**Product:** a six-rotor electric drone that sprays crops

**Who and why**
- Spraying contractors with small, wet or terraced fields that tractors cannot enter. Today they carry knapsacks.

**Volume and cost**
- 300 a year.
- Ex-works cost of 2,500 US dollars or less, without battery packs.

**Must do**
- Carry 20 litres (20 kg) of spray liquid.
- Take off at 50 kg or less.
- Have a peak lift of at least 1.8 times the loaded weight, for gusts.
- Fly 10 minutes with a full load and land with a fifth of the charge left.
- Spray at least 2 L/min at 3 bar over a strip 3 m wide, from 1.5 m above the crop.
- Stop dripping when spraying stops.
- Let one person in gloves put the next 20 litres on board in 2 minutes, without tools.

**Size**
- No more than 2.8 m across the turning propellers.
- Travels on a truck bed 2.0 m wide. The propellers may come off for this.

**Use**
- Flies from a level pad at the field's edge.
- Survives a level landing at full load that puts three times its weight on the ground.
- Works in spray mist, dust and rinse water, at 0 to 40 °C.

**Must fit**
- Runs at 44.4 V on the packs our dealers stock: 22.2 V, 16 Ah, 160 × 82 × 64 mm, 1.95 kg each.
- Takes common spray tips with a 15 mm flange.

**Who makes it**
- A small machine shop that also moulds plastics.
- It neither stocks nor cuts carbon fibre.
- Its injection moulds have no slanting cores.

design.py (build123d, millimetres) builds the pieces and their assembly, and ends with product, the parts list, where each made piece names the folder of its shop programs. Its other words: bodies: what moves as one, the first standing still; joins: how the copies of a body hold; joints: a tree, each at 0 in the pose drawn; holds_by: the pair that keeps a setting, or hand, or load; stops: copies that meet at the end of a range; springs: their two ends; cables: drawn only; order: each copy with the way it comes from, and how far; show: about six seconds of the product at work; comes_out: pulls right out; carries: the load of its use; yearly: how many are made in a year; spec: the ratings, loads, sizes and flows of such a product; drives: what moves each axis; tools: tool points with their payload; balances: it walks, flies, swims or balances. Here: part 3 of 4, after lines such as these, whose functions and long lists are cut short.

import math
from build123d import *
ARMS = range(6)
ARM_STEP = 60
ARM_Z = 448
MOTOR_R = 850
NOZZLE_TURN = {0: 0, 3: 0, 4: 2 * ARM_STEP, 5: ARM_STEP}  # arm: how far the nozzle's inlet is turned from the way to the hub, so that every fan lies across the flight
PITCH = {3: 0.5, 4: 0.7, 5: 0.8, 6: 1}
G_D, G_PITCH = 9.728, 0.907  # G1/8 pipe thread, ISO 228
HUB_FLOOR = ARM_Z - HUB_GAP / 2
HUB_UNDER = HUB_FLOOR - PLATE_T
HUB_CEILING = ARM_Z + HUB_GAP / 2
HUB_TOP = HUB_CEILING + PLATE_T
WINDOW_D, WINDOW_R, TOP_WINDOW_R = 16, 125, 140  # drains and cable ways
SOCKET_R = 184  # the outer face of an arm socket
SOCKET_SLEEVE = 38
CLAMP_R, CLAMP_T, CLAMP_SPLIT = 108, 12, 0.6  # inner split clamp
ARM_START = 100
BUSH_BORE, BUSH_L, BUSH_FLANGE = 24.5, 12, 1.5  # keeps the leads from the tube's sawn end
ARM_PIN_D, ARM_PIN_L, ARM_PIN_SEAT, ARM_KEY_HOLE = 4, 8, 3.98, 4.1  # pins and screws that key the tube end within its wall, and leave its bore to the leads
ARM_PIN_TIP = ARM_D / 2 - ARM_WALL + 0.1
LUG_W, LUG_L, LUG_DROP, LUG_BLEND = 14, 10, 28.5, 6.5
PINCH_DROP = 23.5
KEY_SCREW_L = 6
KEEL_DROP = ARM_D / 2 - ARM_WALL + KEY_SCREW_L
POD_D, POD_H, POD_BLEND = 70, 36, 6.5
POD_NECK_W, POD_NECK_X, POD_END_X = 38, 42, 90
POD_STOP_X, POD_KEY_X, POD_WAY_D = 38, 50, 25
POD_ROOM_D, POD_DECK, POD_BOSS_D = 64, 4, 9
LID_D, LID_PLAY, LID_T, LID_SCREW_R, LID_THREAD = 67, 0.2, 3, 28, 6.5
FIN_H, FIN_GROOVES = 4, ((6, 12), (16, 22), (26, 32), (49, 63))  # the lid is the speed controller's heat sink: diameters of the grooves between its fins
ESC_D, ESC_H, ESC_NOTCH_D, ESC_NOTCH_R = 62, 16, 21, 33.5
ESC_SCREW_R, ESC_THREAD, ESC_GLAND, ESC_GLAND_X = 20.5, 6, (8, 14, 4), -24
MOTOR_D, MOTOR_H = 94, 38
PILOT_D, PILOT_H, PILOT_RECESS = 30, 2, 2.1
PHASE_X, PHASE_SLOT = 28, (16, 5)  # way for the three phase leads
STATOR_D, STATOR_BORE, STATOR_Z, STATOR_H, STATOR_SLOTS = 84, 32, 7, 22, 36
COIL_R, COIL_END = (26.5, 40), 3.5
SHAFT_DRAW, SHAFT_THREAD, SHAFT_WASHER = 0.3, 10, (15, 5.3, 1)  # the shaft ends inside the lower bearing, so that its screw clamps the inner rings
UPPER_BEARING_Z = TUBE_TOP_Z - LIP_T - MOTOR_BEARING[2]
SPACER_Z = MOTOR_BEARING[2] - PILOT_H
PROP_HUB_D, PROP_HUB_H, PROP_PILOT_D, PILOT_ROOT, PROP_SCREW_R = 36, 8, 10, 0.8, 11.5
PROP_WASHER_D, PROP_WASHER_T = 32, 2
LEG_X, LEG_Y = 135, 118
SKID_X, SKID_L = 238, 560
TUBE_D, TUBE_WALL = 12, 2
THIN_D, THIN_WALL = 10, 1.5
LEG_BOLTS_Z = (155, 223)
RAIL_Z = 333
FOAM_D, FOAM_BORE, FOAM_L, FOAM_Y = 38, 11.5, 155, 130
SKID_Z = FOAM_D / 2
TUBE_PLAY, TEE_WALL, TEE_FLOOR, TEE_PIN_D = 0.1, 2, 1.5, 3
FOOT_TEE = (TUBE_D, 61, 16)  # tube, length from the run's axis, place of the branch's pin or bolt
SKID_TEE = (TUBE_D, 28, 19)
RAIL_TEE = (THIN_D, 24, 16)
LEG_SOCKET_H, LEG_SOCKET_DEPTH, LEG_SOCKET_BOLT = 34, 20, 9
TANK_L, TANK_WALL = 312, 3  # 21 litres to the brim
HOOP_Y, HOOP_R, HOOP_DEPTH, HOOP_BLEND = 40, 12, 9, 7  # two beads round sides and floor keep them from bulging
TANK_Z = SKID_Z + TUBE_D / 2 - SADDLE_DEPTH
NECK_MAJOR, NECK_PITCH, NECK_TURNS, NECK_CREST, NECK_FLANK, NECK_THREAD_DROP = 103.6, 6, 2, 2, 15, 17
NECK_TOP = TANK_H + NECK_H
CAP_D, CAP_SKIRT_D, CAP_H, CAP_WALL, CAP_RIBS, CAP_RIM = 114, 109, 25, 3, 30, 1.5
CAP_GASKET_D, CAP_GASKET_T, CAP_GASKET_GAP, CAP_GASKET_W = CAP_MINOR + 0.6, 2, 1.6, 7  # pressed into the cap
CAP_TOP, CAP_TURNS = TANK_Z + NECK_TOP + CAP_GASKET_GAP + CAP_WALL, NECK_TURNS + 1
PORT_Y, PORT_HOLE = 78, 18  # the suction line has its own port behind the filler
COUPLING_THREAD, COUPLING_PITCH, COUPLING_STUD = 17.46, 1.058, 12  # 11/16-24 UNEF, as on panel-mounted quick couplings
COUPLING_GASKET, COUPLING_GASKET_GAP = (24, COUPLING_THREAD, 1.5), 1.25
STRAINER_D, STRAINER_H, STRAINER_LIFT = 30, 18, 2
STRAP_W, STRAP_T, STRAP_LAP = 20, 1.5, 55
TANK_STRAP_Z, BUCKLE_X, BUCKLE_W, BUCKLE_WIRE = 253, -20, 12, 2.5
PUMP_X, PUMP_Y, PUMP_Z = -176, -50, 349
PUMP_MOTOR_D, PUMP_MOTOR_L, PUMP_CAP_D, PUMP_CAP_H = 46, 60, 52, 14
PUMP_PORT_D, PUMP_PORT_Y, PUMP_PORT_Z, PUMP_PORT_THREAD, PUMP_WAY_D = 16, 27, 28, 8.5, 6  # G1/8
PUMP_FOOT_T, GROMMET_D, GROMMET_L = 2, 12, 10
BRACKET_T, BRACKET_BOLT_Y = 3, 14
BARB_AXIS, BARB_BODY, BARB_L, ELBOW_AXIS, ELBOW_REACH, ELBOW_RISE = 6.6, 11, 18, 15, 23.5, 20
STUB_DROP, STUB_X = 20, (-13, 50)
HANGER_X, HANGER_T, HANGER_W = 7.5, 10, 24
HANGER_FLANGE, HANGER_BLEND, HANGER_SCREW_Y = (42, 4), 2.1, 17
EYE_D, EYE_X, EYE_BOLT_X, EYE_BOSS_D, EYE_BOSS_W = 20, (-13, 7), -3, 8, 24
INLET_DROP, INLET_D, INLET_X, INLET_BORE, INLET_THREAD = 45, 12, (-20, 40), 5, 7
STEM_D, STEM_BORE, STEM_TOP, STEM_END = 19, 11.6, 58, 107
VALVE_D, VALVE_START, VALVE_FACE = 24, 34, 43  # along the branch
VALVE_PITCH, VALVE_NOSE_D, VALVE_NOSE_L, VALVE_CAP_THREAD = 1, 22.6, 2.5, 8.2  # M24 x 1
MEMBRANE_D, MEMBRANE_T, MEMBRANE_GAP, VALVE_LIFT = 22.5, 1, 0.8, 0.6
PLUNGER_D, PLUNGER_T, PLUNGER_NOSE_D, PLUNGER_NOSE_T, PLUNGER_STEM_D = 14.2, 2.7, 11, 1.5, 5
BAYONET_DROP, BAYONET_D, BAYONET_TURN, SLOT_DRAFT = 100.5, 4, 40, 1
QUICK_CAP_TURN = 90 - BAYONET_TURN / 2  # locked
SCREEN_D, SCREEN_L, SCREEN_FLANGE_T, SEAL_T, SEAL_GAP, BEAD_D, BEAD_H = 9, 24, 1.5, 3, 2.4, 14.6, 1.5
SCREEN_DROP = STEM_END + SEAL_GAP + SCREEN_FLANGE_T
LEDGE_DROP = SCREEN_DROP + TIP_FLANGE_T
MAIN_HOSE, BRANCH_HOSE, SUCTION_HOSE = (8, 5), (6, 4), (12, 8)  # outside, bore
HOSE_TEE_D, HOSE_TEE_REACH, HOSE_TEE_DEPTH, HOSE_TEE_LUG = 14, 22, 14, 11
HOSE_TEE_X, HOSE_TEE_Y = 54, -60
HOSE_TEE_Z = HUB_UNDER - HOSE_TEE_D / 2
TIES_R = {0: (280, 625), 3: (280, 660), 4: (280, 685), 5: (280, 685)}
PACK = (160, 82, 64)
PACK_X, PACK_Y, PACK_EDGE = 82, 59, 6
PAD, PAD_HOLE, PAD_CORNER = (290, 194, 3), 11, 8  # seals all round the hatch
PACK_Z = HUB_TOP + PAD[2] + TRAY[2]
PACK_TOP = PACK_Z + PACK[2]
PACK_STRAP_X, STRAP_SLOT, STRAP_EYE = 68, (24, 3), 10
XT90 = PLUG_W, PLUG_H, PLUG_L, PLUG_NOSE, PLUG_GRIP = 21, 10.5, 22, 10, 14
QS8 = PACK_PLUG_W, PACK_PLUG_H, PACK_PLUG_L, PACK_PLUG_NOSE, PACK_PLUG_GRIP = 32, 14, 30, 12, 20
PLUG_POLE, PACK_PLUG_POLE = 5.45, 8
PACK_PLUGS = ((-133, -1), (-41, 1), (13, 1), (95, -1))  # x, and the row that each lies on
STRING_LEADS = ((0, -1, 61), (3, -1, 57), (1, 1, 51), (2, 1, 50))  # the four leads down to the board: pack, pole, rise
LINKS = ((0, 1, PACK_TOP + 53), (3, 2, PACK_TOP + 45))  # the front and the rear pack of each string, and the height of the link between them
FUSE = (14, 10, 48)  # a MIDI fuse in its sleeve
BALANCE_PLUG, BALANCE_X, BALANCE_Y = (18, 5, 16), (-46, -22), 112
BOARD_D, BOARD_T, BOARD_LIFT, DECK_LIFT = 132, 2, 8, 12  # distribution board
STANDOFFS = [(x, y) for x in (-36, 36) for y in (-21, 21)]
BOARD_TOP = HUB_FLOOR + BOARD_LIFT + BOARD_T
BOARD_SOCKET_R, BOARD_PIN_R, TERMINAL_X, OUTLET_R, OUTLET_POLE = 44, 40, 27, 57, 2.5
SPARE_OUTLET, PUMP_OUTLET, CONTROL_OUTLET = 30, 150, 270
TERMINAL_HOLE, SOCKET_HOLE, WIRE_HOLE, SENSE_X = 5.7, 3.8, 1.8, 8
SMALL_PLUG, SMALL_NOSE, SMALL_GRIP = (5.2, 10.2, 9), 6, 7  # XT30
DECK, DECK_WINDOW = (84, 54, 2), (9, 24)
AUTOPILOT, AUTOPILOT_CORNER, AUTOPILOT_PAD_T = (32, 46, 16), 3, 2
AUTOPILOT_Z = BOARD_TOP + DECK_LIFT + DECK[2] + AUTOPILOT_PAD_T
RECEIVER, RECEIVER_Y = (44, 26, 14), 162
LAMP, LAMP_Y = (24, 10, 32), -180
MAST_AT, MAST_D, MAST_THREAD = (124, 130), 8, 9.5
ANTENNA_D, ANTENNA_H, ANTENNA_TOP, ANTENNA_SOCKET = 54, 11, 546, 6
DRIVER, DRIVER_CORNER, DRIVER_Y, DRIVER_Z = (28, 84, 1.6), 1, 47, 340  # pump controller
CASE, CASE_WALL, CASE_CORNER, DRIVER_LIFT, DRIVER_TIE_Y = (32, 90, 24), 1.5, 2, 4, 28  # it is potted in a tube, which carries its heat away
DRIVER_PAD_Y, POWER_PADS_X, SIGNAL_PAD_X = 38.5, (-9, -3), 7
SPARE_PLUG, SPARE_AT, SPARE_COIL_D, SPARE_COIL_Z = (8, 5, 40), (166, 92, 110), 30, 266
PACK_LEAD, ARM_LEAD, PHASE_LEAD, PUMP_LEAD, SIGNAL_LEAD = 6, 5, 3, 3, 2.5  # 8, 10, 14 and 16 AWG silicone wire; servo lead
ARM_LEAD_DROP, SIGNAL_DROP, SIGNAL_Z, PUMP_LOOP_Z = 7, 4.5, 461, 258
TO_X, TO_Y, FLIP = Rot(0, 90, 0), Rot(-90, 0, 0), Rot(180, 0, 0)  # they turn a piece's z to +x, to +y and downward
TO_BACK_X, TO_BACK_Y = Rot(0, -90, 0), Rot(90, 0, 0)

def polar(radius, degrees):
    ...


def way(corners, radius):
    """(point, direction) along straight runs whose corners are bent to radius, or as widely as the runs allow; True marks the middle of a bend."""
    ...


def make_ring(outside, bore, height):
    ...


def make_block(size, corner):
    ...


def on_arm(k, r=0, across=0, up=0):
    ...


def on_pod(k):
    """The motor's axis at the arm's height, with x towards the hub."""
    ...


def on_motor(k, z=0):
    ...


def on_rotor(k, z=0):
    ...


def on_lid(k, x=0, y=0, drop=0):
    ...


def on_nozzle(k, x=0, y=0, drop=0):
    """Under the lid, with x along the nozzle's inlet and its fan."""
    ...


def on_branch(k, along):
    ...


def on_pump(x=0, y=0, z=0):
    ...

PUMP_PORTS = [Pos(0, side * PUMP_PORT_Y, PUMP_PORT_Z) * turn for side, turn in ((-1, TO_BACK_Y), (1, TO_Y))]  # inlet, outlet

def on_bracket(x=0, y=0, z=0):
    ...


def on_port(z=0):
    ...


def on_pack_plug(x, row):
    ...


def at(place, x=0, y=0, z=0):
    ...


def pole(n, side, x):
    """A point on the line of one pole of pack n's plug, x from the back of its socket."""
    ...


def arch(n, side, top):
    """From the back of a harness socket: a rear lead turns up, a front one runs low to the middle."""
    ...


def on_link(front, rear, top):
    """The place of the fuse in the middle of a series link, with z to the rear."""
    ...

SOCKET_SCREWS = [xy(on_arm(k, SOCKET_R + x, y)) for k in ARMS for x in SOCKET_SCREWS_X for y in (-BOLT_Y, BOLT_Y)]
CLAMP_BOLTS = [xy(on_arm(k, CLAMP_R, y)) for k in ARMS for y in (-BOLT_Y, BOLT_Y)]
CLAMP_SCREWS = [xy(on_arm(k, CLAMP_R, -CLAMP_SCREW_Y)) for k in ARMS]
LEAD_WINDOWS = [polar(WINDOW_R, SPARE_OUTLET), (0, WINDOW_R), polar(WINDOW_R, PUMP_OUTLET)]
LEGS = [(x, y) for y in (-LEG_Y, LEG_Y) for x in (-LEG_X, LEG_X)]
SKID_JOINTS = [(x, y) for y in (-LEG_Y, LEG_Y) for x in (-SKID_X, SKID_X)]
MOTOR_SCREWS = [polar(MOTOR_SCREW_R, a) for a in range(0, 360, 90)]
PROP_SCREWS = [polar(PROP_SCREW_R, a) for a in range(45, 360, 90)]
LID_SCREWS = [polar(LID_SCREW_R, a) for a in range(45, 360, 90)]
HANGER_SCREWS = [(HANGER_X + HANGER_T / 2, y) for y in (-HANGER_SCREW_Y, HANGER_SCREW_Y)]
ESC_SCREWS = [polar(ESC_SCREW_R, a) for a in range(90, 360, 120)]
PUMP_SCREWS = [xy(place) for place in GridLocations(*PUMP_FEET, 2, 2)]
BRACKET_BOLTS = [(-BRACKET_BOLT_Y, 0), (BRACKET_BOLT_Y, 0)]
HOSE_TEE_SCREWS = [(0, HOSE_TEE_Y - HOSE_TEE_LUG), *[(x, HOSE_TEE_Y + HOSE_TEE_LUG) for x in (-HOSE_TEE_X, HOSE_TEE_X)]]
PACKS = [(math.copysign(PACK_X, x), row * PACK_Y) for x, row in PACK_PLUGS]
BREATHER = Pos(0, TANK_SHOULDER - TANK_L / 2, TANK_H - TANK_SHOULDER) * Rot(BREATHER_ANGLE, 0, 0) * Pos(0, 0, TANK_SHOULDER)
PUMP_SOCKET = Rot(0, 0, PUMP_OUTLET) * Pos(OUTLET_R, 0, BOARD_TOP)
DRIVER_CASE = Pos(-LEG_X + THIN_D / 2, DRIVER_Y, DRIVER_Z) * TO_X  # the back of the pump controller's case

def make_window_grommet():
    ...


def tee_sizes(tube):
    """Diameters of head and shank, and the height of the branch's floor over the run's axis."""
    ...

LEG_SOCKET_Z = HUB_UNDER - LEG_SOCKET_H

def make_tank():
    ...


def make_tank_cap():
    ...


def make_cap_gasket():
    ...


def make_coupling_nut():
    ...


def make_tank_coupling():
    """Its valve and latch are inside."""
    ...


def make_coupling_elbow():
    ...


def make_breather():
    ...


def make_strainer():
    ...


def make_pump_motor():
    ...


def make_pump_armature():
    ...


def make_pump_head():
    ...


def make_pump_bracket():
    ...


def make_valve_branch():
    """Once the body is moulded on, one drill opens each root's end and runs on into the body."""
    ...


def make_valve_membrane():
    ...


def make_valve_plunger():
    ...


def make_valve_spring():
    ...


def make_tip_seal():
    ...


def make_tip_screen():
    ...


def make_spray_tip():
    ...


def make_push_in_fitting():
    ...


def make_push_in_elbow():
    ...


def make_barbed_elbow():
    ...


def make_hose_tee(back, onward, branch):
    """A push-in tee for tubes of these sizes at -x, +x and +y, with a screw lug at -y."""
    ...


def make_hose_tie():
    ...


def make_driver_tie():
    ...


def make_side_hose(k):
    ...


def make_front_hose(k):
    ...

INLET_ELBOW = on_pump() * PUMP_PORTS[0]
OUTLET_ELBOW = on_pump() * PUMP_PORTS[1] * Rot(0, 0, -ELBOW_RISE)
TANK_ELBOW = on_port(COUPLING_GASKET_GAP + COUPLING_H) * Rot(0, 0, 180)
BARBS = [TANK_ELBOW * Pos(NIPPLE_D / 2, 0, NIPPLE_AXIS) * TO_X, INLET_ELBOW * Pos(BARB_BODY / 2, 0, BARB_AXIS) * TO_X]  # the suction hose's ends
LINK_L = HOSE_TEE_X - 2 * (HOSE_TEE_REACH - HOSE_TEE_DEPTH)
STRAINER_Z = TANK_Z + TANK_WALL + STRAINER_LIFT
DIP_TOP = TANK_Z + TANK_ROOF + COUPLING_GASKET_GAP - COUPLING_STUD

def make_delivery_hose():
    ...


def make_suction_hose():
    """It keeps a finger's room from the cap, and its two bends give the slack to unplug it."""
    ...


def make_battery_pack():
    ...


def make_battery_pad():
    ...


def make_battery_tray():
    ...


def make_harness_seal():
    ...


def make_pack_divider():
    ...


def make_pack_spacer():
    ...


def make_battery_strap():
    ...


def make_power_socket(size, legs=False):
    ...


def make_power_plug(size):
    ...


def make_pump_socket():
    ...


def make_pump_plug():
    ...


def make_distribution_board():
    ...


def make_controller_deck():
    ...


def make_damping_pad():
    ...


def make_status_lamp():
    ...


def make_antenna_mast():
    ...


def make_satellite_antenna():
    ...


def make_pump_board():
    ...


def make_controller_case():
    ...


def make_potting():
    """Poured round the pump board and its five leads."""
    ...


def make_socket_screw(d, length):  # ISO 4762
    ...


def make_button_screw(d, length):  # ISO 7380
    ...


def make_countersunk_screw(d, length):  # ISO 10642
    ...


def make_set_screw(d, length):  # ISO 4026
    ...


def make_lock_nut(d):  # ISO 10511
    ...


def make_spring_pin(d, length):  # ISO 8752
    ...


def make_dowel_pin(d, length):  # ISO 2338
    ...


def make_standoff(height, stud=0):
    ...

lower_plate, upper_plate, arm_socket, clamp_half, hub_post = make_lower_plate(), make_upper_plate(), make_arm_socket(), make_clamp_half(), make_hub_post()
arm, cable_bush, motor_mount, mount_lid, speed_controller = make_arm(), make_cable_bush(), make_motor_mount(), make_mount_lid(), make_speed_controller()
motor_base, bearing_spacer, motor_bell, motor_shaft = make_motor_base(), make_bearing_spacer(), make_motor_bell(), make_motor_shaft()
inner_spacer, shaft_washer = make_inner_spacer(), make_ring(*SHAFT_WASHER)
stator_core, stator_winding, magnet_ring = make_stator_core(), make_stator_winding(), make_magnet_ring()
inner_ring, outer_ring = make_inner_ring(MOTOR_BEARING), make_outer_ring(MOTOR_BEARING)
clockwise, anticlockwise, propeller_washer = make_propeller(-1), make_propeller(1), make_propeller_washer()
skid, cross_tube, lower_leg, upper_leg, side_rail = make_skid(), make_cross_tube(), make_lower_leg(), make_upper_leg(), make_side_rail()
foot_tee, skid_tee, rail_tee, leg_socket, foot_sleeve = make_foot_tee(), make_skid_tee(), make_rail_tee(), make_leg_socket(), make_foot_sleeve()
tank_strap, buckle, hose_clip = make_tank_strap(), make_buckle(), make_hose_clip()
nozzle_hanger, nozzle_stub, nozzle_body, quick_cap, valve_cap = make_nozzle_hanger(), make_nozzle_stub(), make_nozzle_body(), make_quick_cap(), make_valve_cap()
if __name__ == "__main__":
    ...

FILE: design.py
    valve_branch, valve_membrane, valve_plunger, valve_spring = make_valve_branch(), make_valve_membrane(), make_valve_plunger(), make_valve_spring()
    tip_seal, tip_screen, spray_tip, push_in_fitting = make_tip_seal(), make_tip_screen(), make_spray_tip(), make_push_in_fitting()
    reducing_tee, link_hose = make_hose_tee(MAIN_HOSE[0], BRANCH_HOSE[0], BRANCH_HOSE[0]), make_ring(*MAIN_HOSE, LINK_L)
    hose_tie, driver_tie, window_grommet = make_hose_tie(), make_driver_tie(), make_window_grommet()
    battery_pack, battery_strap, balance_plug = make_battery_pack(), make_battery_strap(), make_block(BALANCE_PLUG, 0.5)
    pack_spacer, pack_divider, fuse = make_pack_spacer(), make_pack_divider(), make_block(FUSE, 3)
    harness_socket, pack_plug, board_socket, arm_plug = make_power_socket(QS8), make_power_plug(QS8), make_power_socket(XT90, legs=True), make_power_plug(XT90)
    lower_standoff, upper_standoff = make_standoff(BOARD_LIFT), make_standoff(DECK_LIFT, 6)
    arm_pin, tee_pin, rail_pin = make_dowel_pin(ARM_PIN_D, ARM_PIN_L), *[make_spring_pin(TEE_PIN_D, tee_sizes(tube)[1]) for tube in (TUBE_D, THIN_D)]
    nut_m3, nut_m4, nut_m5 = make_lock_nut(3), make_lock_nut(4), make_lock_nut(5)
    button = {size: make_button_screw(*size) for size in ((3, 5), (3, 6), (3, 8), (3, 10), (3, 18), (3, 20), (3, 22), (3, 30), (4, KEY_SCREW_L), (4, 10), (4, 20), (5, 10), (5, 55))}
    cap_head = {size: make_socket_screw(*size) for size in ((3, 16), (4, 10), (4, 14))}
    controller_screw, stub_screw = make_countersunk_screw(3, 12), make_set_screw(4, 6)

    inward = lambda x: TO_X if x < 0 else TO_BACK_X
    outward = lambda x: inward(-x)
    across = lambda y: TO_Y if y < 0 else TO_BACK_Y
    bearing_places = [on_motor(k, z) for k in ARMS for z in (-PILOT_H, UPPER_BEARING_Z)]
    foot_shank, socket_shank = tee_sizes(TUBE_D)[1] / 2, tee_sizes(THIN_D)[1] / 2
    board_places = [on_arm(k, BOARD_SOCKET_R, 0, BOARD_TOP - ARM_Z) for k in ARMS]
    half_turns = (Rot(0, 0, 0), Rot(0, 0, 180))

    assembly = Compound(children=[
        Pos(0, 0, HUB_UNDER) * lower_plate,  # Lower plate-1
        Pos(0, 0, HUB_CEILING) * upper_plate,  # Upper plate-1
        *[place * window_grommet for place in (*[Pos(x, y, HUB_UNDER) for x, y in LEAD_WINDOWS], Pos(0, TOP_WINDOW_R, HUB_CEILING))],  # Window grommet
        *[on_arm(k, SOCKET_R) * arm_socket for k in ARMS],  # Arm socket
        *[Pos(x, y, HUB_UNDER) * FLIP * button[4, 10] for x, y in SOCKET_SCREWS],  # Lower plate screw
        *[Pos(x, y, HUB_TOP) * button[4, 10] for x, y in SOCKET_SCREWS],  # Upper plate screw
        *[on_arm(k, CLAMP_R) * side * clamp_half for side in (FLIP, Rot(0, 0, 0)) for k in ARMS],  # Clamp half
        *[Pos(x, y, HUB_UNDER) * FLIP * button[3, 8] for x, y in CLAMP_SCREWS],  # Clamp screw
        *[Pos(x, y, HUB_TOP) * button[5, 55] for x, y in CLAMP_BOLTS],  # Clamp bolt
        *[Pos(x, y, HUB_UNDER) * FLIP * nut_m5 for x, y in CLAMP_BOLTS],  # Clamp nut
        *[Pos(x, y, HUB_FLOOR) * hub_post for x, y in LEGS],  # Hub post
        *[Pos(x, y, HUB_TOP) * button[5, 55] for x, y in LEGS],  # Leg screw
        *[on_arm(k) * TO_X * arm for k in ARMS],  # Arm
        *[on_arm(k, ARM_START) * TO_X * cable_bush for k in ARMS],  # Cable bush
        *[on_arm(k, CLAMP_R) * side * Pos(0, 0, ARM_PIN_TIP) * arm_pin for side in (FLIP, Rot(0, 0, 0)) for k in ARMS],  # Arm pin
        *[on_arm(k, SOCKET_R + SOCKET_SLEEVE - LUG_L / 2, LUG_W / 2, -PINCH_DROP) * TO_Y * cap_head[4, 14] for k in ARMS],  # Root pinch screw
        *[on_pod(k) * motor_mount for k in ARMS],  # Motor mount
        *[on_pod(k) * Pos(POD_END_X - LUG_L / 2, LUG_W / 2, -PINCH_DROP) * TO_Y * cap_head[4, 14] for k in ARMS],  # Mount pinch screw
        *[on_pod(k) * Pos(POD_KEY_X, 0, -KEEL_DROP) * FLIP * button[4, KEY_SCREW_L] for k in ARMS],  # Mount key screw
        *[on_lid(k) * mount_lid for k in ARMS],  # Mount lid
        *[on_lid(k, x, y) * FLIP * button[3, 8] for k in ARMS for x, y in LID_SCREWS],  # Lid screw
        *[on_lid(k, drop=-LID_T) * speed_controller for k in ARMS],  # Speed controller
        *[on_lid(k, x, y, FIN_H) * FLIP * controller_screw for k in ARMS for x, y in ESC_SCREWS],  # Controller screw
        *[on_motor(k) * motor_base for k in ARMS],  # Motor base
        *[on_motor(k, -POD_DECK) * Pos(x, y) * FLIP * cap_head[4, 10] for k in ARMS for x, y in MOTOR_SCREWS],  # Motor screw
        *[place * outer_ring for place in bearing_places],  # Motor bearing outer ring
        *[place * inner_ring for place in bearing_places],  # Motor bearing inner ring
        *[on_motor(k, SPACER_Z) * bearing_spacer for k in ARMS],  # Bearing spacer
        *[on_motor(k, SPACER_Z) * inner_spacer for k in ARMS],  # Inner spacer
        *[on_motor(k, STATOR_Z) * stator_core for k in ARMS],  # Stator core
        *[on_motor(k, STATOR_Z) * stator_winding for k in ARMS],  # Stator winding
        *[on_rotor(k, STATOR_Z - 0.5) * magnet_ring for k in ARMS],  # Magnet ring
        *[on_rotor(k) * motor_bell for k in ARMS],  # Motor bell
        *[on_rotor(k) * motor_shaft for k in ARMS],  # Motor shaft
        *[on_rotor(k, -PILOT_H) * FLIP * shaft_washer for k in ARMS],  # Shaft washer
        *[on_rotor(k, -PILOT_H - SHAFT_WASHER[2]) * FLIP * button[5, 10] for k in ARMS],  # Shaft screw
        *[on_rotor(k, MOTOR_H) * clockwise for k in ARMS[::2]],  # Clockwise propeller
        *[on_rotor(k, MOTOR_H) * anticlockwise for k in ARMS[1::2]],  # Anticlockwise propeller
        *[on_rotor(k, MOTOR_H + PROP_HUB_H) * propeller_washer for k in ARMS],  # Propeller washer
        *[on_rotor(k, MOTOR_H + PROP_HUB_H + PROP_WASHER_T) * Pos(x, y) * cap_head[3, 16] for k in ARMS for x, y in PROP_SCREWS],  # Propeller screw

        *[Pos(x, 0, SKID_Z) * TO_Y * skid for x in (-SKID_X, SKID_X)],  # Skid
        *[Pos(0, y, SKID_Z) * TO_X * cross_tube for y in (-LEG_Y, LEG_Y)],  # Cross tube
        *[Pos(x, y, SKID_Z) * inward(x) * Rot(0, 0, 90) * skid_tee for x, y in SKID_JOINTS],  # Skid tee
        *[Pos(x - math.copysign(back, x), y, SKID_Z) * tee_pin for back in (SKID_TEE[2], 0) for x, y in SKID_JOINTS],  # Skid pin
        *[Pos(x, math.copysign(FOAM_Y, y), SKID_Z) * across(-y) * foot_sleeve for x, y in SKID_JOINTS],  # Foot sleeve
        *[Pos(x, y, SKID_Z) * foot_tee for x, y in LEGS],  # Foot tee
        *[Pos(x, y, SKID_Z) * TO_Y * tee_pin for x, y in LEGS],  # Foot pin
        *[Pos(x, y + math.copysign(foot_shank, y), SKID_Z + FOOT_TEE[2]) * across(-y) * button[3, 22] for x, y in LEGS],  # Foot bolt
        *[Pos(x, y - math.copysign(foot_shank, y), SKID_Z + FOOT_TEE[2]) * across(y) * nut_m3 for x, y in LEGS],  # Foot nut
        *[Pos(x, y) * lower_leg for x, y in LEGS[:2]],  # Front lower leg
        *[Pos(x, y) * lower_leg for x, y in LEGS[2:]],  # Rear lower leg
        *[Pos(x, y) * upper_leg for x, y in LEGS],  # Upper leg
        *[Pos(x - math.copysign(TUBE_D / 2, x), y, z) * inward(x) * button[3, 18] for x, y in LEGS for z in LEG_BOLTS_Z],  # Leg bolt
        *[Pos(x + math.copysign(TUBE_D / 2, x), y, z) * outward(x) * nut_m3 for x, y in LEGS for z in LEG_BOLTS_Z],  # Leg nut
        *[Pos(x, y, RAIL_Z) * across(y) * Rot(0, 0, 90) * rail_tee for x, y in LEGS],  # Rail tee
        *[Pos(x, 0, RAIL_Z) * TO_Y * side_rail for x in (-LEG_X, LEG_X)],  # Side rail
        *[Pos(x, y - math.copysign(back, y), RAIL_Z) * TO_X * rail_pin for back in (RAIL_TEE[2], 0) for x, y in LEGS],  # Rail pin
        *[Pos(x, y, LEG_SOCKET_Z) * leg_socket for x, y in LEGS],  # Leg socket
        *[Pos(x - math.copysign(socket_shank, x), y, LEG_SOCKET_Z + LEG_SOCKET_BOLT) * inward(x) * button[3, 20] for x, y in LEGS],  # Socket bolt
        *[Pos(x + math.copysign(socket_shank, x), y, LEG_SOCKET_Z + LEG_SOCKET_BOLT) * outward(x) * nut_m3 for x, y in LEGS],  # Socket nut

        Pos(0, 0, TANK_Z) * make_tank(),  # Tank-1
        Pos(0, 0, CAP_TOP) * make_tank_cap(),  # Tank cap-1
        Pos(0, 0, CAP_TOP - CAP_WALL - CAP_GASKET_T) * make_cap_gasket(),  # Cap gasket-1
        Pos(0, 0, TANK_Z) * BREATHER * make_breather(),  # Breather-1
        on_port(COUPLING_GASKET_GAP) * make_tank_coupling(),  # Tank coupling-1
        on_port() * make_ring(*COUPLING_GASKET),  # Coupling gasket-1
        on_port(-TANK_WALL) * FLIP * make_coupling_nut(),  # Coupling nut-1
        Pos(0, PORT_Y, STRAINER_Z) * make_strainer(),  # Strainer-1
        Pos(0, PORT_Y, STRAINER_Z + STRAINER_H) * make_ring(*SUCTION_HOSE, DIP_TOP - STRAINER_Z - STRAINER_H),  # Dip hose-1
        Pos(0, 0, TANK_STRAP_Z) * tank_strap,  # Black tank strap-1
        Pos(0, 0, TANK_STRAP_Z) * half_turns[1] * tank_strap,  # Red tank strap-1
        *[turn * Pos(BUCKLE_X, -TANK_L / 2 - STRAP_T - BUCKLE_WIRE / 2 - 0.1, TANK_STRAP_Z) * buckle for turn in half_turns],  # Buckle

        on_pump() * make_pump_motor(),  # Pump motor-1
        on_pump() * make_pump_armature(),  # Pump armature-1
        on_pump() * make_pump_head(),  # Pump head-1
        on_bracket() * make_pump_bracket(),  # Pump bracket-1
        *[on_bracket(x, y, -GROMMET_L) * FLIP * button[4, 20] for x, y in PUMP_SCREWS],  # Bracket screw
        *[on_bracket(x, y, BRACKET_T) * nut_m4 for x, y in PUMP_SCREWS],  # Pump nut
        *[on_bracket(x, y) * FLIP * button[3, 20] for x, y in BRACKET_BOLTS],  # Bracket bolt
        *[on_bracket(x, y, BRACKET_T + THIN_D) * nut_m3 for x, y in BRACKET_BOLTS],  # Bracket nut

        TANK_ELBOW * make_coupling_elbow(),  # Coupling elbow-1
        INLET_ELBOW * make_barbed_elbow(),  # Barbed elbow-1
        make_suction_hose(),  # Suction hose-1
        *[place * Pos(0, 0, BARB_L / 2) * hose_clip for place in BARBS],  # Hose clip
        Pos(0, PORT_Y, DIP_TOP - BARB_L / 2) * hose_clip,  # Dip hose clip-1
        OUTLET_ELBOW * make_push_in_elbow(),  # Outlet elbow-1
        make_delivery_hose(),  # Delivery hose-1
        Pos(0, HOSE_TEE_Y, HOSE_TEE_Z) * make_hose_tee(*[MAIN_HOSE[0]] * 3),  # Main tee-1
        *[Pos(x, HOSE_TEE_Y, HOSE_TEE_Z) * turn * reducing_tee for x, turn in ((-HOSE_TEE_X, half_turns[1]), (HOSE_TEE_X, FLIP))],  # Reducing tee
        *[Pos(x, y, HUB_FLOOR) * button[3, 22] for x, y in HOSE_TEE_SCREWS],  # Tee bolt
        *[Pos(x, y, HUB_UNDER - HOSE_TEE_D) * FLIP * nut_m3 for x, y in HOSE_TEE_SCREWS],  # Tee nut
        *[Pos(side * (HOSE_TEE_REACH - HOSE_TEE_DEPTH), HOSE_TEE_Y, HOSE_TEE_Z) * outward(side) * link_hose for side in (-1, 1)],  # Link hose
        make_side_hose(0),  # Right hose-1
        make_side_hose(3),  # Left hose-1
        make_front_hose(4),  # Front left hose-1
        make_front_hose(5),  # Front right hose-1
        *[on_arm(k, r) * TO_X * hose_tie for k in TIES_R for r in TIES_R[k]],  # Hose tie

        *[on_nozzle(k) * nozzle_hanger for k in NOZZLE_TURN],  # Nozzle hanger
        *[on_nozzle(k, x, y, FIN_H + HANGER_FLANGE[1]) * FLIP * button[3, 10] for k in NOZZLE_TURN for x, y in HANGER_SCREWS],  # Hanger screw
        *[on_nozzle(k, drop=STUB_DROP) * TO_X * nozzle_stub for k in NOZZLE_TURN],  # Nozzle stub
        *[on_nozzle(k, HANGER_X + HANGER_T / 2, TUBE_D / 2 + 6, STUB_DROP) * TO_Y * stub_screw for k in NOZZLE_TURN],  # Stub screw
        *[on_nozzle(k) * nozzle_body for k in NOZZLE_TURN],  # Nozzle body
        *[on_branch(k, 0) * valve_branch for k in NOZZLE_TURN],  # Valve branch
        *[on_nozzle(k, EYE_BOLT_X, EYE_BOSS_W / 2, STUB_DROP) * TO_Y * button[3, 30] for k in NOZZLE_TURN],  # Nozzle bolt
        *[on_nozzle(k, EYE_BOLT_X, -EYE_BOSS_W / 2, STUB_DROP) * TO_BACK_Y * nut_m3 for k in NOZZLE_TURN],  # Nozzle nut
        *[on_nozzle(k, INLET_X[1], 0, INLET_DROP) * TO_X * push_in_fitting for k in NOZZLE_TURN],  # Nozzle fitting

        *[on_branch(k, VALVE_FACE) * valve_membrane for k in NOZZLE_TURN],  # Valve membrane
        *[on_branch(k, VALVE_FACE + MEMBRANE_T) * valve_plunger for k in NOZZLE_TURN],  # Valve plunger
        *[on_branch(k, VALVE_FACE + MEMBRANE_T + PLUNGER_T) * valve_spring for k in NOZZLE_TURN],  # Valve spring
        *[on_branch(k, VALVE_FACE) * valve_cap for k in NOZZLE_TURN],  # Valve cap
        *[on_nozzle(k, drop=STEM_END + SEAL_GAP) * tip_seal for k in NOZZLE_TURN],  # Tip seal
        *[on_nozzle(k, drop=SCREEN_DROP) * tip_screen for k in NOZZLE_TURN],  # Tip screen
        *[on_nozzle(k, drop=LEDGE_DROP) * spray_tip for k in NOZZLE_TURN],  # Spray tip
        *[on_nozzle(k) * Rot(0, 0, QUICK_CAP_TURN) * quick_cap for k in NOZZLE_TURN],  # Quick cap

        *[Pos(x, y, HUB_FLOOR) * lower_standoff for x, y in STANDOFFS],  # Lower standoff
        *[Pos(x, y, HUB_UNDER) * FLIP * button[3, 5] for x, y in STANDOFFS],  # Standoff screw
        Pos(0, 0, BOARD_TOP - BOARD_T) * make_distribution_board(),  # Distribution board-1
        *[place * board_socket for place in board_places],  # Board socket
        *[place * arm_plug for place in board_places],  # Arm plug
        PUMP_SOCKET * make_pump_socket(),  # Pump socket-1
        PUMP_SOCKET * Pos(0, 0, SMALL_PLUG[2]) * make_pump_plug(),  # Pump plug-1
        *[Pos(x, y, BOARD_TOP) * upper_standoff for x, y in STANDOFFS],  # Upper standoff
        Pos(0, 0, BOARD_TOP + DECK_LIFT) * make_controller_deck(),  # Controller deck-1
        *[Pos(x, y, BOARD_TOP + DECK_LIFT + DECK[2]) * button[3, 6] for x, y in STANDOFFS],  # Deck screw
        Pos(0, 0, AUTOPILOT_Z - AUTOPILOT_PAD_T) * make_damping_pad(),  # Damping pad-1
        Pos(0, 0, AUTOPILOT_Z) * make_block(AUTOPILOT, AUTOPILOT_CORNER),  # Flight controller-1
        Pos(0, RECEIVER_Y, HUB_FLOOR) * make_block(RECEIVER, 2),  # Receiver-1
        Pos(0, LAMP_Y, HUB_FLOOR) * make_status_lamp(),  # Status lamp-1
        Pos(*MAST_AT, HUB_FLOOR) * make_antenna_mast(),  # Antenna mast-1
        Pos(*MAST_AT, HUB_UNDER) * FLIP * button[4, 10],  # Mast screw-1
        Pos(*MAST_AT, ANTENNA_TOP - ANTENNA_H) * make_satellite_antenna(),  # Satellite antenna-1
        DRIVER_CASE * Pos(0, 0, DRIVER_LIFT) * make_pump_board(),  # Pump board-1
        DRIVER_CASE * make_controller_case(),  # Controller case-1
        DRIVER_CASE * make_potting(),  # Potting-1
        *[DRIVER_CASE * Pos(0, y, 0) * TO_BACK_Y * driver_tie for y in (-DRIVER_TIE_Y, DRIVER_TIE_Y)],  # Controller tie
        Pos(*SPARE_AT) * make_block(SPARE_PLUG, 1),  # Accessory plug-1
        Pos(0, 0, HUB_TOP) * make_battery_pad(),  # Battery pad-1
        Pos(0, 0, HUB_TOP + PAD[2]) * make_battery_tray(),  # Battery tray-1
        *[Pos(x, 0, PACK_Z) * pack_spacer for x in (-PACK_STRAP_X, PACK_STRAP_X)],  # Pack spacer
        *[Pos(0, y, PACK_Z) * pack_divider for y in (-PACK_Y, PACK_Y)],  # Pack divider
        Pos(0, 0, PACK_Z) * make_harness_seal(),  # Harness seal-1
        *[Pos(x, y, PACK_Z) * battery_pack for x, y in PACKS],  # Battery pack
        *[Pos(x, 0, HUB_TOP) * battery_strap for x in (-PACK_STRAP_X, PACK_STRAP_X)],  # Battery strap
        *[on_pack_plug(*plug) * harness_socket for plug in PACK_PLUGS],  # Harness socket
        *[on_pack_plug(*plug) * pack_plug for plug in PACK_PLUGS],  # Pack plug
        *[on_link(*link) * fuse for link in LINKS],  # String fuse
        *[turn * Pos(x, -BALANCE_Y, HUB_TOP) * balance_plug for turn in half_turns for x in BALANCE_X],  # Balance plug
    ])


# ================================================================ product
X, Y, Z, BACK_X, BACK_Y, BACK_Z = [1, 0, 0], [0, 1, 0], [0, 0, 1], [-1, 0, 0], [0, -1, 0], [0, 0, -1]
NOZZLES = list(enumerate(NOZZLE_TURN))
HOSE_NAMES = ("Right hose-1", "Left hose-1", "Front left hose-1", "Front right hose-1")


def listed(vector):
    return [round(v, 4) + 0.0 for v in vector]


def heading(place, x=0, y=0, z=0):
    return listed(at(place, x, y, z) - place.position)


def nth(name, k):
    return f"{name}-{k + 1}"


def set_of(name, count, k=0):
    return [nth(name, k * count + n) for n in range(count)]


def put(copies, direction=None, travel=None, **more):
    step = {"put": copies if isinstance(copies, list) else [copies]}
    return {**step, "from": direction, "travel": travel, **more} if direction else {**step, **more}


def group(name, *steps):
    return {"group": name, "steps": list(steps)}


def made(folder, material, finish, **more):
    return {"folder": folder, "material": material, "finish": finish, **more}


def bought(name, material, finish, grams, **more):
    return {"bought": name, "material": material, "finish": finish, "grams": grams, **more}


def screw(size):
    return {"bought": size, "finish": "blackened steel"}


def thread(male, d, pitch, start, end):
    return {"male": male, "d": d, "pitch": pitch, "from": listed(start), "to": listed(end)}


def hose(size, length, grams):
    return bought(f"polyurethane tube {size[0]} x {size[1]}, 10 bar, {length} long", "TPU", "clear", grams, flexible=True, tube=size[0])


def propeller_of(k):
    return nth("Anticlockwise propeller" if k % 2 else "Clockwise propeller", k // 2)


def bearing_of(n):
    return [nth("Motor bearing outer ring", n), nth("Motor bearing inner ring", n)]


def lower_leg_of(n):
    return nth("Front lower leg" if n < 2 else "Rear lower leg", n % 2)


def arm_steps(k):
    """Motor, mount and tube of one arm; the controller's leads and plug are drawn through the tube as the lid goes on."""
    to_hub, sideways = heading(on_pod(k), x=1), heading(on_pod(k), y=1)
    hanger = [step for n, arm_k in NOZZLES if arm_k == k for step in (put(nth("Nozzle hanger", n), BACK_Z, 10), put(set_of("Hanger screw", 2, n), BACK_Z, 40))]
    return [
        group(f"bell {k + 1}", put(nth("Motor bell", k)), put(nth("Magnet ring", k), BACK_Z, 30), put(nth("Motor shaft", k), Z, 45)),
        group(f"motor {k + 1}", put(nth("Motor base", k)), put(bearing_of(2 * k + 1), BACK_Z, 30), put(nth("Bearing spacer", k), BACK_Z, 25), put(nth("Inner spacer", k), BACK_Z, 25),
              put(bearing_of(2 * k), BACK_Z, 12), put([nth("Stator core", k), nth("Stator winding", k)], Z, 25), put(f"@bell {k + 1}", Z, 40),
              put(nth("Shaft washer", k), BACK_Z, 6), put(nth("Shaft screw", k), BACK_Z, 15)),
        group(f"lid {k + 1}", put(nth("Mount lid", k)), put(nth("Speed controller", k), Z, 10), put(set_of("Controller screw", 3, k), BACK_Z, 15)),
        group(f"arm {k + 1}", put(nth("Motor mount", k)), put(f"@motor {k + 1}", Z, 15), put(set_of("Motor screw", 4, k), BACK_Z, 45),
              put(nth("Arm", k), to_hub, 60), put(nth("Mount key screw", k), BACK_Z, 15), put(nth("Mount pinch screw", k), sideways, 20),
              put(f"@lid {k + 1}", BACK_Z, 35), put(set_of("Lid screw", 4, k), BACK_Z, 15), *hanger)]


def hub_steps():
    outward, sideways = [heading(on_arm(k), x=1) for k in ARMS], [heading(on_arm(k), y=1) for k in ARMS]
    return [
        group("manifold", put("Main tee-1"), put("Link hose-1", BACK_X, 20), put("Link hose-2", X, 20), put("Reducing tee-1", BACK_X, 20), put("Reducing tee-2", X, 20)),
        group("board", put("Distribution board-1"), put([*set_of("Board socket", 6), "Pump socket-1"], Z, 10)),
        group("antenna", put("Antenna mast-1"), put("Satellite antenna-1", Z, 12)),
        *[group(f"clamp {n + 1}", put(nth("Clamp half", n)), put(nth("Arm pin", n), BACK_Z if n < 6 else Z, 10)) for n in range(12)],
        group("hub", put("Lower plate-1"), put(set_of("Window grommet", 3), Z, 10), put(set_of("Arm socket", 6), Z, 20), put(set_of("Lower plate screw", 24), BACK_Z, 15),
              put(set_of("Lower standoff", 4), Z, 10), put(set_of("Standoff screw", 4), BACK_Z, 10),
              put("@manifold", BACK_Z, 15), put(set_of("Tee bolt", 3), Z, 25), put(set_of("Tee nut", 3), BACK_Z, 10),
              put("@board", Z, 20), put(set_of("Upper standoff", 4), Z, 15), put("Pump plug-1", Z, 10),
              put("Controller deck-1", Z, 10), put(set_of("Deck screw", 4), Z, 10), put("Damping pad-1", Z, 10), put("Flight controller-1", Z, 10),
              put(["Receiver-1", "Status lamp-1"], Z, 10), *[put(f"@clamp {k + 1}", Z, 20) for k in ARMS], put(set_of("Clamp screw", 6), BACK_Z, 12),
              *[step for k in ARMS for step in (put(f"@arm {k + 1}", outward[k], 130), put(nth("Cable bush", k), heading(on_arm(k), x=-1), BUSH_L + 2), put(nth("Root pinch screw", k), sideways[k], 20))],
              *[put(nth("Arm plug", k), outward[k], 12) for k in ARMS], *[put(f"@clamp {k + 7}", Z, 20) for k in ARMS],
              put(set_of("Hub post", 4), Z, 10), put("Upper plate-1", Z, 10), put("Window grommet-4", Z, 10), put(set_of("Upper plate screw", 24), Z, 15),
              put(set_of("Clamp bolt", 12), Z, 65), put(set_of("Clamp nut", 12), BACK_Z, 18), put("@antenna", Z, 50), put("Mast screw-1", BACK_Z, 15))]


def cradle_steps():
    out_x, out_y = [BACK_X, X] * 2, [BACK_Y, BACK_Y, Y, Y]
    in_x, in_y = out_x[::-1], out_y[::-1]
    ends = [group(name, put(nth("Cross tube", row)), *[step for n in (2 * row, 2 * row + 1) for step in (
        put(nth("Foot tee", n), out_x[n], 110), put(nth("Foot pin", n), out_y[n], 20), put(nth("Skid tee", n), out_x[n], 25), put(nth("Skid pin", n), Z, 20))])
        for row, name in enumerate(("front end", "rear end"))]
    sides = [group(name, put(nth("Side rail", side)), *[step for n in (side, side + 2) for step in (
        put(nth("Rail tee", n), out_y[n], 20), put(nth("Rail pin", n), out_x[n], 20), put(nth("Upper leg", n), BACK_Z, 95), put(nth("Rail pin", 4 + n), out_x[n], 20),
        put(nth("Leg socket", n), Z, 25), put(nth("Socket bolt", n), in_x[n], 25), put(nth("Socket nut", n), out_x[n], 10))])
        for side, name in enumerate(("left side", "right side"))]
    return [*ends, *sides, group(
        "cradle", put("Skid-1"), put("@front end", BACK_Y, 180), put("@rear end", Y, 180), put("Skid-2", BACK_Y, 420), put(set_of("Skid pin", 4, 1), Z, 20),
        put(set_of("Foot sleeve", 2), BACK_Y, 160), put(set_of("Foot sleeve", 2, 1), Y, 160), put([lower_leg_of(n) for n in range(4)], Z, 60),
        *[step for n in range(4) for step in (put(nth("Foot bolt", n), out_y[n], 25), put(nth("Foot nut", n), in_y[n], 10))],
        put("@left side", Z, 100), put("@right side", Z, 100),
        *[step for n in range(4) for step in (put(set_of("Leg bolt", 2, n), in_x[n], 20), put(set_of("Leg nut", 2, n), out_x[n], 10))])]


def pump_steps():
    return [
        put("Pump bracket-1", BACK_X, 10), put(set_of("Bracket bolt", 2), BACK_X, 25), put(set_of("Bracket nut", 2), X, 10),
        group("pump", put(["Pump motor-1", "Pump armature-1", "Pump head-1"]), put("Barbed elbow-1", BACK_Y, 12), put("Outlet elbow-1", Y, 12)),
        put("@pump", BACK_X, 30), put(set_of("Bracket screw", 4), BACK_X, 25), put(set_of("Pump nut", 4), X, 10),
        group("pump controller", put("Controller case-1"), put("Pump board-1", Y, CASE[1]), put("Potting-1", in_place="poured")),
        put("@pump controller", X, 20), put(set_of("Controller tie", 2), in_place="tied")]


def tank_steps():
    """Nut, dip hose and strainer go in through the filler."""
    return [
        group("cap", put("Tank cap-1"), put("Cap gasket-1", BACK_Z, 30)),
        group("tank", put("Tank-1"), put("Breather-1", heading(BREATHER, z=1), 12), put("Coupling gasket-1", Z, 10), put("Tank coupling-1", Z, 35),
              put("Coupling nut-1", path=[[0, 0, -COUPLING_STUD - BARB_L], [0, -PORT_Y, 0], [0, 0, 70]]),
              put("Strainer-1", path=[[0, 0, HOOP_DEPTH + 5], [0, -PORT_Y, 0], [0, 0, NECK_TOP]]), put("Dip hose-1", in_place="threaded"), put("Dip hose clip-1", in_place="threaded"),
              put("@cap", path=[[0, 0, CAP_TURNS * NECK_PITCH], [0, 0, 10]], lead=NECK_PITCH, at=[0, 0, CAP_TOP]))]


def nozzle_steps(n, k):
    along, sideways, branch = heading(on_nozzle(k), x=1), heading(on_nozzle(k), y=1), heading(on_branch(k, 0), z=1)
    return [
        group(f"tip {n + 1}", put(nth("Quick cap", n)), put(nth("Spray tip", n), Z, 35), put(nth("Tip screen", n), Z, 25), put(nth("Tip seal", n), Z, 30)),
        group(f"nozzle {n + 1}", put(nth("Nozzle body", n)), put(nth("Valve branch", n), branch, 30),  # the two leave the mould as one
              put(nth("Nozzle fitting", n), along, 10),
              *[put(nth(name, n), branch, 15) for name in ("Valve membrane", "Valve plunger", "Valve spring", "Valve cap")],
              put(f"@tip {n + 1}", BACK_Z, 30, turn={"at": listed(on_nozzle(k).position), "axis": Z, "angle": BAYONET_TURN}),
              put(nth("Nozzle stub", n), heading(on_nozzle(k), x=-1), 70), put(nth("Nozzle bolt", n), sideways, 35), put(nth("Nozzle nut", n), heading(on_nozzle(k), y=-1), 10)),
        put(f"@nozzle {n + 1}", heading(on_nozzle(k), x=-1), 50), put(nth("Stub screw", n), sideways, 12)]


def lead(d, colour, corners, radius=None):
    stations = way(corners, radius or 5 * d)
    return {"d": d, "finish": f"{colour} plastic", "through": [["frame", listed(point), listed(direction)] for point, direction, _ in stations]}


POLES_COLOURS = ((-1, "red"), (1, "black"))
PLUG_Z = BOARD_TOP + PLUG_H / 2


def arm_leads(k):
    esc_r, gland_z = MOTOR_R - ESC_D / 2, LID_T + ESC_H + ESC_GLAND[2] / 2 - POD_H / 2
    phase_way = ((ESC_GLAND_X + ESC_GLAND[0] / 2, gland_z), (PHASE_X, gland_z), (PHASE_X, POD_H / 2 + STATOR_Z - COIL_END))
    power = [lead(ARM_LEAD, colour, [at(on_arm(k, r, side * PLUG_POLE, up)) for r, up in (
        (BOARD_SOCKET_R + PLUG_L + PLUG_GRIP, PLUG_Z - ARM_Z), (ARM_START, PLUG_Z - ARM_Z), (ARM_START + 40, -ARM_LEAD_DROP), (esc_r, -ARM_LEAD_DROP))]) for side, colour in POLES_COLOURS]
    phases = [lead(PHASE_LEAD, "black", [at(on_pod(k), x, y, z) for x, z in phase_way], 3.1 * PHASE_LEAD) for y in (-4, 0, 4)]
    out = Vector(polar(1, ARM_STEP * k))
    if k % 3:
        port = [(math.copysign(12, out.X), math.copysign(AUTOPILOT[1] / 2 + y, out.Y), SIGNAL_Z) for y in (0, 14)]
    else:
        port = [(out.X * (AUTOPILOT[0] / 2 + x), 14, SIGNAL_Z) for x in (0, 28)]
    inside = [at(on_arm(k, r, 0, up)) for r, up in ((72, SIGNAL_Z - ARM_Z), (ARM_START + 45, -SIGNAL_DROP), (esc_r, -SIGNAL_DROP))]
    return [*power, *phases, lead(SIGNAL_LEAD, "white", port + inside)]


def battery_leads():
    leads = []
    for n, (x, row) in enumerate(PACK_PLUGS):
        for side, colour in POLES_COLOURS:
            end = pole(n, side, PACK_PLUG_L + PACK_PLUG_GRIP)
            low, wall = end.Z - 6.2 * PACK_LEAD, row * (PACK_Y - PACK[1] / 2)
            leads.append(lead(PACK_LEAD, colour, [((x + end.X) / 2, wall, low), ((x + end.X) / 2, -row * 2, low), (end.X, -row * 2, end.Z), end]))
    for n, side, rise in STRING_LEADS:  # a string's plus and minus go down side by side, so that their fields cancel at the compass
        x, y, top = math.copysign(TERMINAL_X, PACK_PLUGS[n][0]), side * PLUG_POLE, PACK_TOP + rise
        leads.append(lead(PACK_LEAD, dict(POLES_COLOURS)[side], [*arch(n, side, top), (x, y, top), (x, y, BOARD_TOP)]))
    for front, rear, top in LINKS:  # two packs in series, through a fuse
        leads += [lead(PACK_LEAD, "black", [*arch(n, side, top), at(on_link(front, rear, top), z=z)]) for n, side, z in ((front, 1, 0), (rear, -1, FUSE[2]))]
    for turn, colours in ((0, ("black", "red")), (180, ("black", "red"))):
        for x, start, colour in zip(BALANCE_X, (BALANCE_X[0], 14), colours):
            corners = [(start, -PACK_Y - PACK[1] / 2, PACK_TOP - 10), (start, -BALANCE_Y, PACK_TOP - 10), (x, -BALANCE_Y, PACK_TOP - 32), (x, -BALANCE_Y, HUB_TOP + BALANCE_PLUG[2])]
            leads.append(lead(PHASE_LEAD, colour, [at(Rot(0, 0, turn), *c) for c in corners]))
    return leads


def from_outlet(angle, side, plug=0):
    """Up from one pole of an outlet on the distribution board, or from the top of its plug, and down through the lower plate's window."""
    start = BOARD_TOP + plug
    return [at(Rot(0, 0, angle), r, side * OUTLET_POLE, z) for r, z in ((OUTLET_R, start), (OUTLET_R, start + 11), (WINDOW_R, start + 11), (WINDOW_R, HUB_UNDER - 25))]


def on_driver(x, y, d):
    return at(DRIVER_CASE, x, y, DRIVER_LIFT + DRIVER[2] + d / 2)


def pump_leads():
    leads = []
    for (side, colour), x in zip(POLES_COLOURS, POWER_PADS_X):
        entry = on_driver(x, CASE[1] / 2 + 17 + 3 * side, PUMP_LEAD)
        leads.append(lead(PUMP_LEAD, colour, [*from_outlet(PUMP_OUTLET, side, SMALL_PLUG[2] + SMALL_GRIP), entry + (4 - 4 * side, 0, 32), entry, on_driver(x, DRIVER_PAD_Y, PUMP_LEAD)], 12))
    for side, x in zip((-3, 3), POWER_PADS_X):
        foot, riser = at(on_pump(-10, side, -PUMP_MOTOR_L)), Vector(PUMP_X + 27, PUMP_Y + 22 + side, PUMP_LOOP_Z)
        entry = on_driver(x, side - CASE[1] / 2 - 20, PUMP_LEAD)
        leads.append(lead(PUMP_LEAD, "black", [foot, (foot.X, foot.Y, PUMP_LOOP_Z), riser, (riser.X, riser.Y, 288), (entry.X, entry.Y, 304), entry, on_driver(x, -DRIVER_PAD_Y, PUMP_LEAD)]))
    socket = Vector(-3, RECEIVER_Y - RECEIVER[1] / 2, HUB_FLOOR + 9)
    entry = on_driver(SIGNAL_PAD_X, CASE[1] / 2 + 38, SIGNAL_LEAD)
    return [*leads, lead(SIGNAL_LEAD, "black", [socket, (socket.X, WINDOW_R, socket.Z), (socket.X, WINDOW_R, HUB_UNDER - 20), entry + (8, 0, 50), entry, on_driver(SIGNAL_PAD_X, DRIVER_PAD_Y, SIGNAL_LEAD)])]


def control_leads():
    front, back, low = -AUTOPILOT[1] / 2, AUTOPILOT[1] / 2, SIGNAL_Z - 4
    supply = [lead(2, colour, [(x, -OUTLET_R, BOARD_TOP), (x, -OUTLET_R, low), (x, front, low)]) for x, colour in ((-OUTLET_POLE, "red"), (OUTLET_POLE, "black"), (SENSE_X, "white"))]
    lamp = [(0, front, SIGNAL_Z + 2), (0, -80, SIGNAL_Z + 2), (0, -130, ARM_Z), (0, LAMP_Y + LAMP[1] / 2, ARM_Z)]
    radio = [(-3, back, SIGNAL_Z), (-3, 70, SIGNAL_Z), (3, 115, HUB_FLOOR + 9), (3, RECEIVER_Y - RECEIVER[1] / 2, HUB_FLOOR + 9)]
    beside_mast = (MAST_AT[0] - MAST_D, MAST_AT[1])
    antenna = [(4, back, SIGNAL_Z), (4, TOP_WINDOW_R, SIGNAL_Z), (4, TOP_WINDOW_R, HUB_TOP + 14), (*beside_mast, HUB_TOP + 14), (*beside_mast, ANTENNA_TOP - ANTENNA_H)]
    x, y, z = SPARE_AT
    half = SPARE_COIL_D / 2
    coil = [(x, y - 6, SPARE_COIL_Z - half), (x + 2 * half, y - 4, SPARE_COIL_Z - half), (x + 2 * half, y - 2, SPARE_COIL_Z + half), (x, y, SPARE_COIL_Z + half)]
    spare = [*from_outlet(SPARE_OUTLET, -1), (x - 12, y - 12, 375), (x, y - 6, 325), *coil, (x, y, z + SPARE_PLUG[2])]
    return [*supply, *[lead(SIGNAL_LEAD, "black", corners) for corners in (lamp, radio, antenna)], lead(SIGNAL_LEAD, "black", spare, half)]


AL, HARD_AL, SHEET_AL, BLACK, SILVER = "aluminium 6061-T6", "aluminium 7075-T6", "aluminium 5052-H32", "black anodised", "aluminium"
STATOR = "wound outrunner stator 8422, 36 slots, 0.2 mm insulated electrical steel, 120 KV, 48 V, 46 A, 70 A peak"
PUMP = "three-chamber diaphragm pump with brushed motor, 12 V 55 W, 3500 rpm, 3.5 L/min, sealed bypass at 6 bar, EPDM valves, G1/8 ports"
PROPELLER = "carbon-fibre propeller 780 x 267, two blades, "
ROTOR_THRUST, SPRAY_BAR, BYPASS_BAR = 170, 3, 6

product = {
    "name": "Six-rotor crop sprayer",
    "yearly": 300,
    "pieces": {
        "Lower plate": made("lower_plate", AL, BLACK),
        "Upper plate": made("upper_plate", AL, BLACK),
        "Controller deck": made("controller_deck", "phenolic laminate", "black plastic"),
        "Arm socket": made("arm_socket", AL, BLACK),
        "Clamp half": made("clamp_half", AL, BLACK),
        "Hub post": made("hub_post", AL, BLACK),
        "Arm": made("arm", AL, BLACK),
        "Motor mount": made("motor_mount", AL, BLACK),
        "Mount lid": made("mount_lid", AL, BLACK),
        "Motor base": made("motor_base", AL, BLACK),
        "Bearing spacer": made("bearing_spacer", AL, SILVER),
        "Inner spacer": made("inner_spacer", AL, SILVER),
        "Motor bell": made("motor_bell", AL, BLACK),
        "Motor shaft": made("motor_shaft", "stainless steel 420", "stainless steel"),
        "Propeller washer": made("propeller_washer", SHEET_AL, BLACK),
        "Skid": made("skid", HARD_AL, SILVER),
        "Cross tube": made("cross_tube", HARD_AL, SILVER),
        "Front lower leg": made("front_lower_leg", HARD_AL, BLACK),
        "Rear lower leg": made("rear_lower_leg", HARD_AL, SILVER),
        "Upper leg": made("upper_leg", HARD_AL, SILVER),
        "Side rail": made("side_rail", AL, SILVER),
        "Skid tee": made("skid_tee", AL, SILVER),
        "Foot tee": made("foot_tee", AL, SILVER),
        "Rail tee": made("rail_tee", AL, SILVER),
        "Leg socket": made("leg_socket", AL, SILVER),
        "Foot sleeve": made("foot_sleeve", "foam", "#d2323c foam"),
        "Tank": made("tank", "HDPE", "#f1efe8 plastic"),
        "Tank cap": made("tank_cap", "PP", "#27407f plastic"),
        "Cap gasket": made("cap_gasket", "rubber EPDM", "black rubber"),
        "Pump bracket": made("pump_bracket", SHEET_AL, BLACK),
        "Nozzle hanger": made("nozzle_hanger", AL, "#5a1c1c anodised"),
        "Nozzle stub": made("nozzle_stub", AL, BLACK),
        "Nozzle body": made("nozzle_body", "PA6-GF30", "black plastic", threads=[thread(False, 6, 1, (INLET_X[1], 0, -INLET_DROP), (INLET_X[1] - INLET_THREAD, 0, -INLET_DROP))]),
        "Valve branch": made("valve_branch", "PA6-GF30", "black plastic", threads=[thread(True, VALVE_D, VALVE_PITCH, (0, 0, VALVE_FACE - VALVE_NOSE_L), (0, 0, VALVE_START))]),
        "Valve cap": made("valve_cap", "PP", "black plastic", threads=[thread(False, VALVE_D, VALVE_PITCH, (0, 0, VALVE_START - VALVE_FACE), (0, 0, VALVE_START - VALVE_FACE + VALVE_CAP_THREAD))]),
        "Valve membrane": made("valve_membrane", "rubber EPDM", "black rubber"),
        "Valve plunger": made("valve_plunger", "acetal (POM)", "white plastic"),
        "Valve spring": made("valve_spring", "stainless steel 304", "stainless steel"),
        "Tip seal": made("tip_seal", "rubber EPDM", "black rubber"),
        "Quick cap": made("quick_cap", "PP", "#1fa35a plastic"),
        "Distribution board": made("distribution_board", "FR4", "black plastic"),
        "Pump board": made("pump_board", "FR4", "green plastic"),
        "Controller case": made("controller_case", "aluminium 6063-T6", BLACK),
        "Antenna mast": made("antenna_mast", AL, BLACK),
        "Battery pad": made("battery_pad", "foam", "black foam"),
        "Battery tray": made("battery_tray", "ABS", "black plastic"),
        "Harness seal": made("harness_seal", "rubber EPDM", "black rubber"),
        "Pack divider": made("pack_divider", "foam", "black foam"),
        "Pack spacer": made("pack_spacer", "foam", "black foam"),
        "Damping pad": made("damping_pad", "foam", "grey foam"),

        "Stator core": bought(STATOR, "laminated silicon steel", "steel", 375),
        "Stator winding": bought(STATOR, "copper", "copper", 133),
        "Magnet ring": bought("outrunner magnet ring 8422, 42 N42SH neodymium poles on a steel sleeve", "steel ring with neodymium magnets", "nickel", 142),
        "Motor bearing outer ring": {"bought": "BEARING 6901"},  # to be ordered as 6901-2RS C3, both rings in one bearing
        "Motor bearing inner ring": {"bought": "BEARING 6901"},
        "Shaft washer": bought("large or penny washer ISO7093 M5, 15 x 1, zinc steel", "steel", "zinc steel", 1.2),
        "Clockwise propeller": bought(PROPELLER + "clockwise", "carbon-fibre composite", "#24262a plastic", 125),
        "Anticlockwise propeller": bought(PROPELLER + "anticlockwise", "carbon-fibre composite", "#24262a plastic", 125),
        "Speed controller": bought("round brushless speed controller for motor pods, 62 x 16, 80 A, 48 V, potted on an aluminium base plate", "aluminium", BLACK, 95,
                                   threads=[thread(False, 3, PITCH[3], (x, y, 0), (x, y, ESC_THREAD)) for x, y in ESC_SCREWS]),
        "Pump motor": bought(PUMP, "steel", "black paint", 260),
        "Pump armature": bought(PUMP, "steel", "steel", 120),
        "Pump head": bought(PUMP, "PP-GF30", "black plastic", 100, threads=[thread(False, G_D, G_PITCH, at(port), at(port, z=-PUMP_PORT_THREAD)) for port in PUMP_PORTS]),
        "Battery pack": bought("lithium-polymer battery pack 6S, 22.2 V, 16 Ah, 15 C, with balance lead", "lithium-polymer cells in shrink wrap", "#6f9fd8 plastic", 1950),
        "Battery strap": bought("hook-and-loop battery strap 20 x 500", "nylon webbing", "black fabric", 11, flexible=True),
        "Pack plug": bought("QS8-S anti-spark plug, 150 A, 300 A for 10 s, 8 mm female contacts", "PA6", "#f0b41e plastic", 24),
        "Harness socket": bought("QS8 cable socket, 150 A, 300 A for 10 s, 8 mm male contacts", "PA6", "#f0b41e plastic", 20),
        "Arm plug": bought("XT90 cable plug, 90 A", "PA6", "#f0b41e plastic", 8),
        "Board socket": bought("XT90PW right-angle board socket, 90 A", "PA6", "#f0b41e plastic", 9),
        "Pump socket": bought("XT30UPB upright board socket, 15 A, female contacts", "PA6", "#f0b41e plastic", 1),
        "Pump plug": bought("XT30U cable plug, 15 A, male contacts", "PA6", "#f0b41e plastic", 1),
        "String fuse": bought("MIDI fuse 125 A, 58 V, with its two lugs in a shrink sleeve", "copper in a polyolefin sleeve", "black plastic", 18),
        "Cable bush": bought("open cable bush for a 27 mm hole, nylon", "PA6", "black plastic", 2),
        "Window grommet": bought("rubber grommet for a 16 mm hole, 16 x 12, 2 mm panel", "rubber", "black rubber", 1.44, flexible=True),
        "Balance plug": bought("JST XH balance plug, 7 poles", "PA6", "white plastic", 1),
        "Accessory plug": bought("two-pole accessory plug, 5 V 1 A", "PA6", "black plastic", 2),
        "Flight controller": bought("flight controller with gyros, accelerometers and barometer, 5 V 2 W", "ABS", "dark grey plastic", 27),
        "Receiver": bought("radio receiver 2.4 GHz, 8 channels, 5 V 0.4 W", "ABS", "black plastic", 13),
        "Status lamp": bought("LED status lamp module, 5 V 0.5 W", "PC", "#d8d8d0 plastic", 12),
        "Satellite antenna": bought("satellite positioning antenna with compass, 5 V 0.5 W", "ABS", "white plastic", 24),
        "Potting": bought("heat-conducting silicone potting compound, 1 W/mK", "silicone", "grey rubber", 65),
        "Controller tie": bought("cable tie 4.8 x 200, nylon, 220 N", "PA6", "white plastic", 1, flexible=True),
        "Hose tie": bought("cable tie 4.8 x 200, nylon, 220 N", "PA6", "white plastic", 1, flexible=True),
        "Black tank strap": bought("hook-and-loop strap 20 x 660, black", "nylon webbing", "black fabric", 14, flexible=True),
        "Red tank strap": bought("hook-and-loop strap 20 x 660, red", "nylon webbing", "#c8232d fabric", 14, flexible=True),
        "Buckle": bought("wire strap loop for 20 mm webbing", "stainless steel 304", "stainless steel", 3),
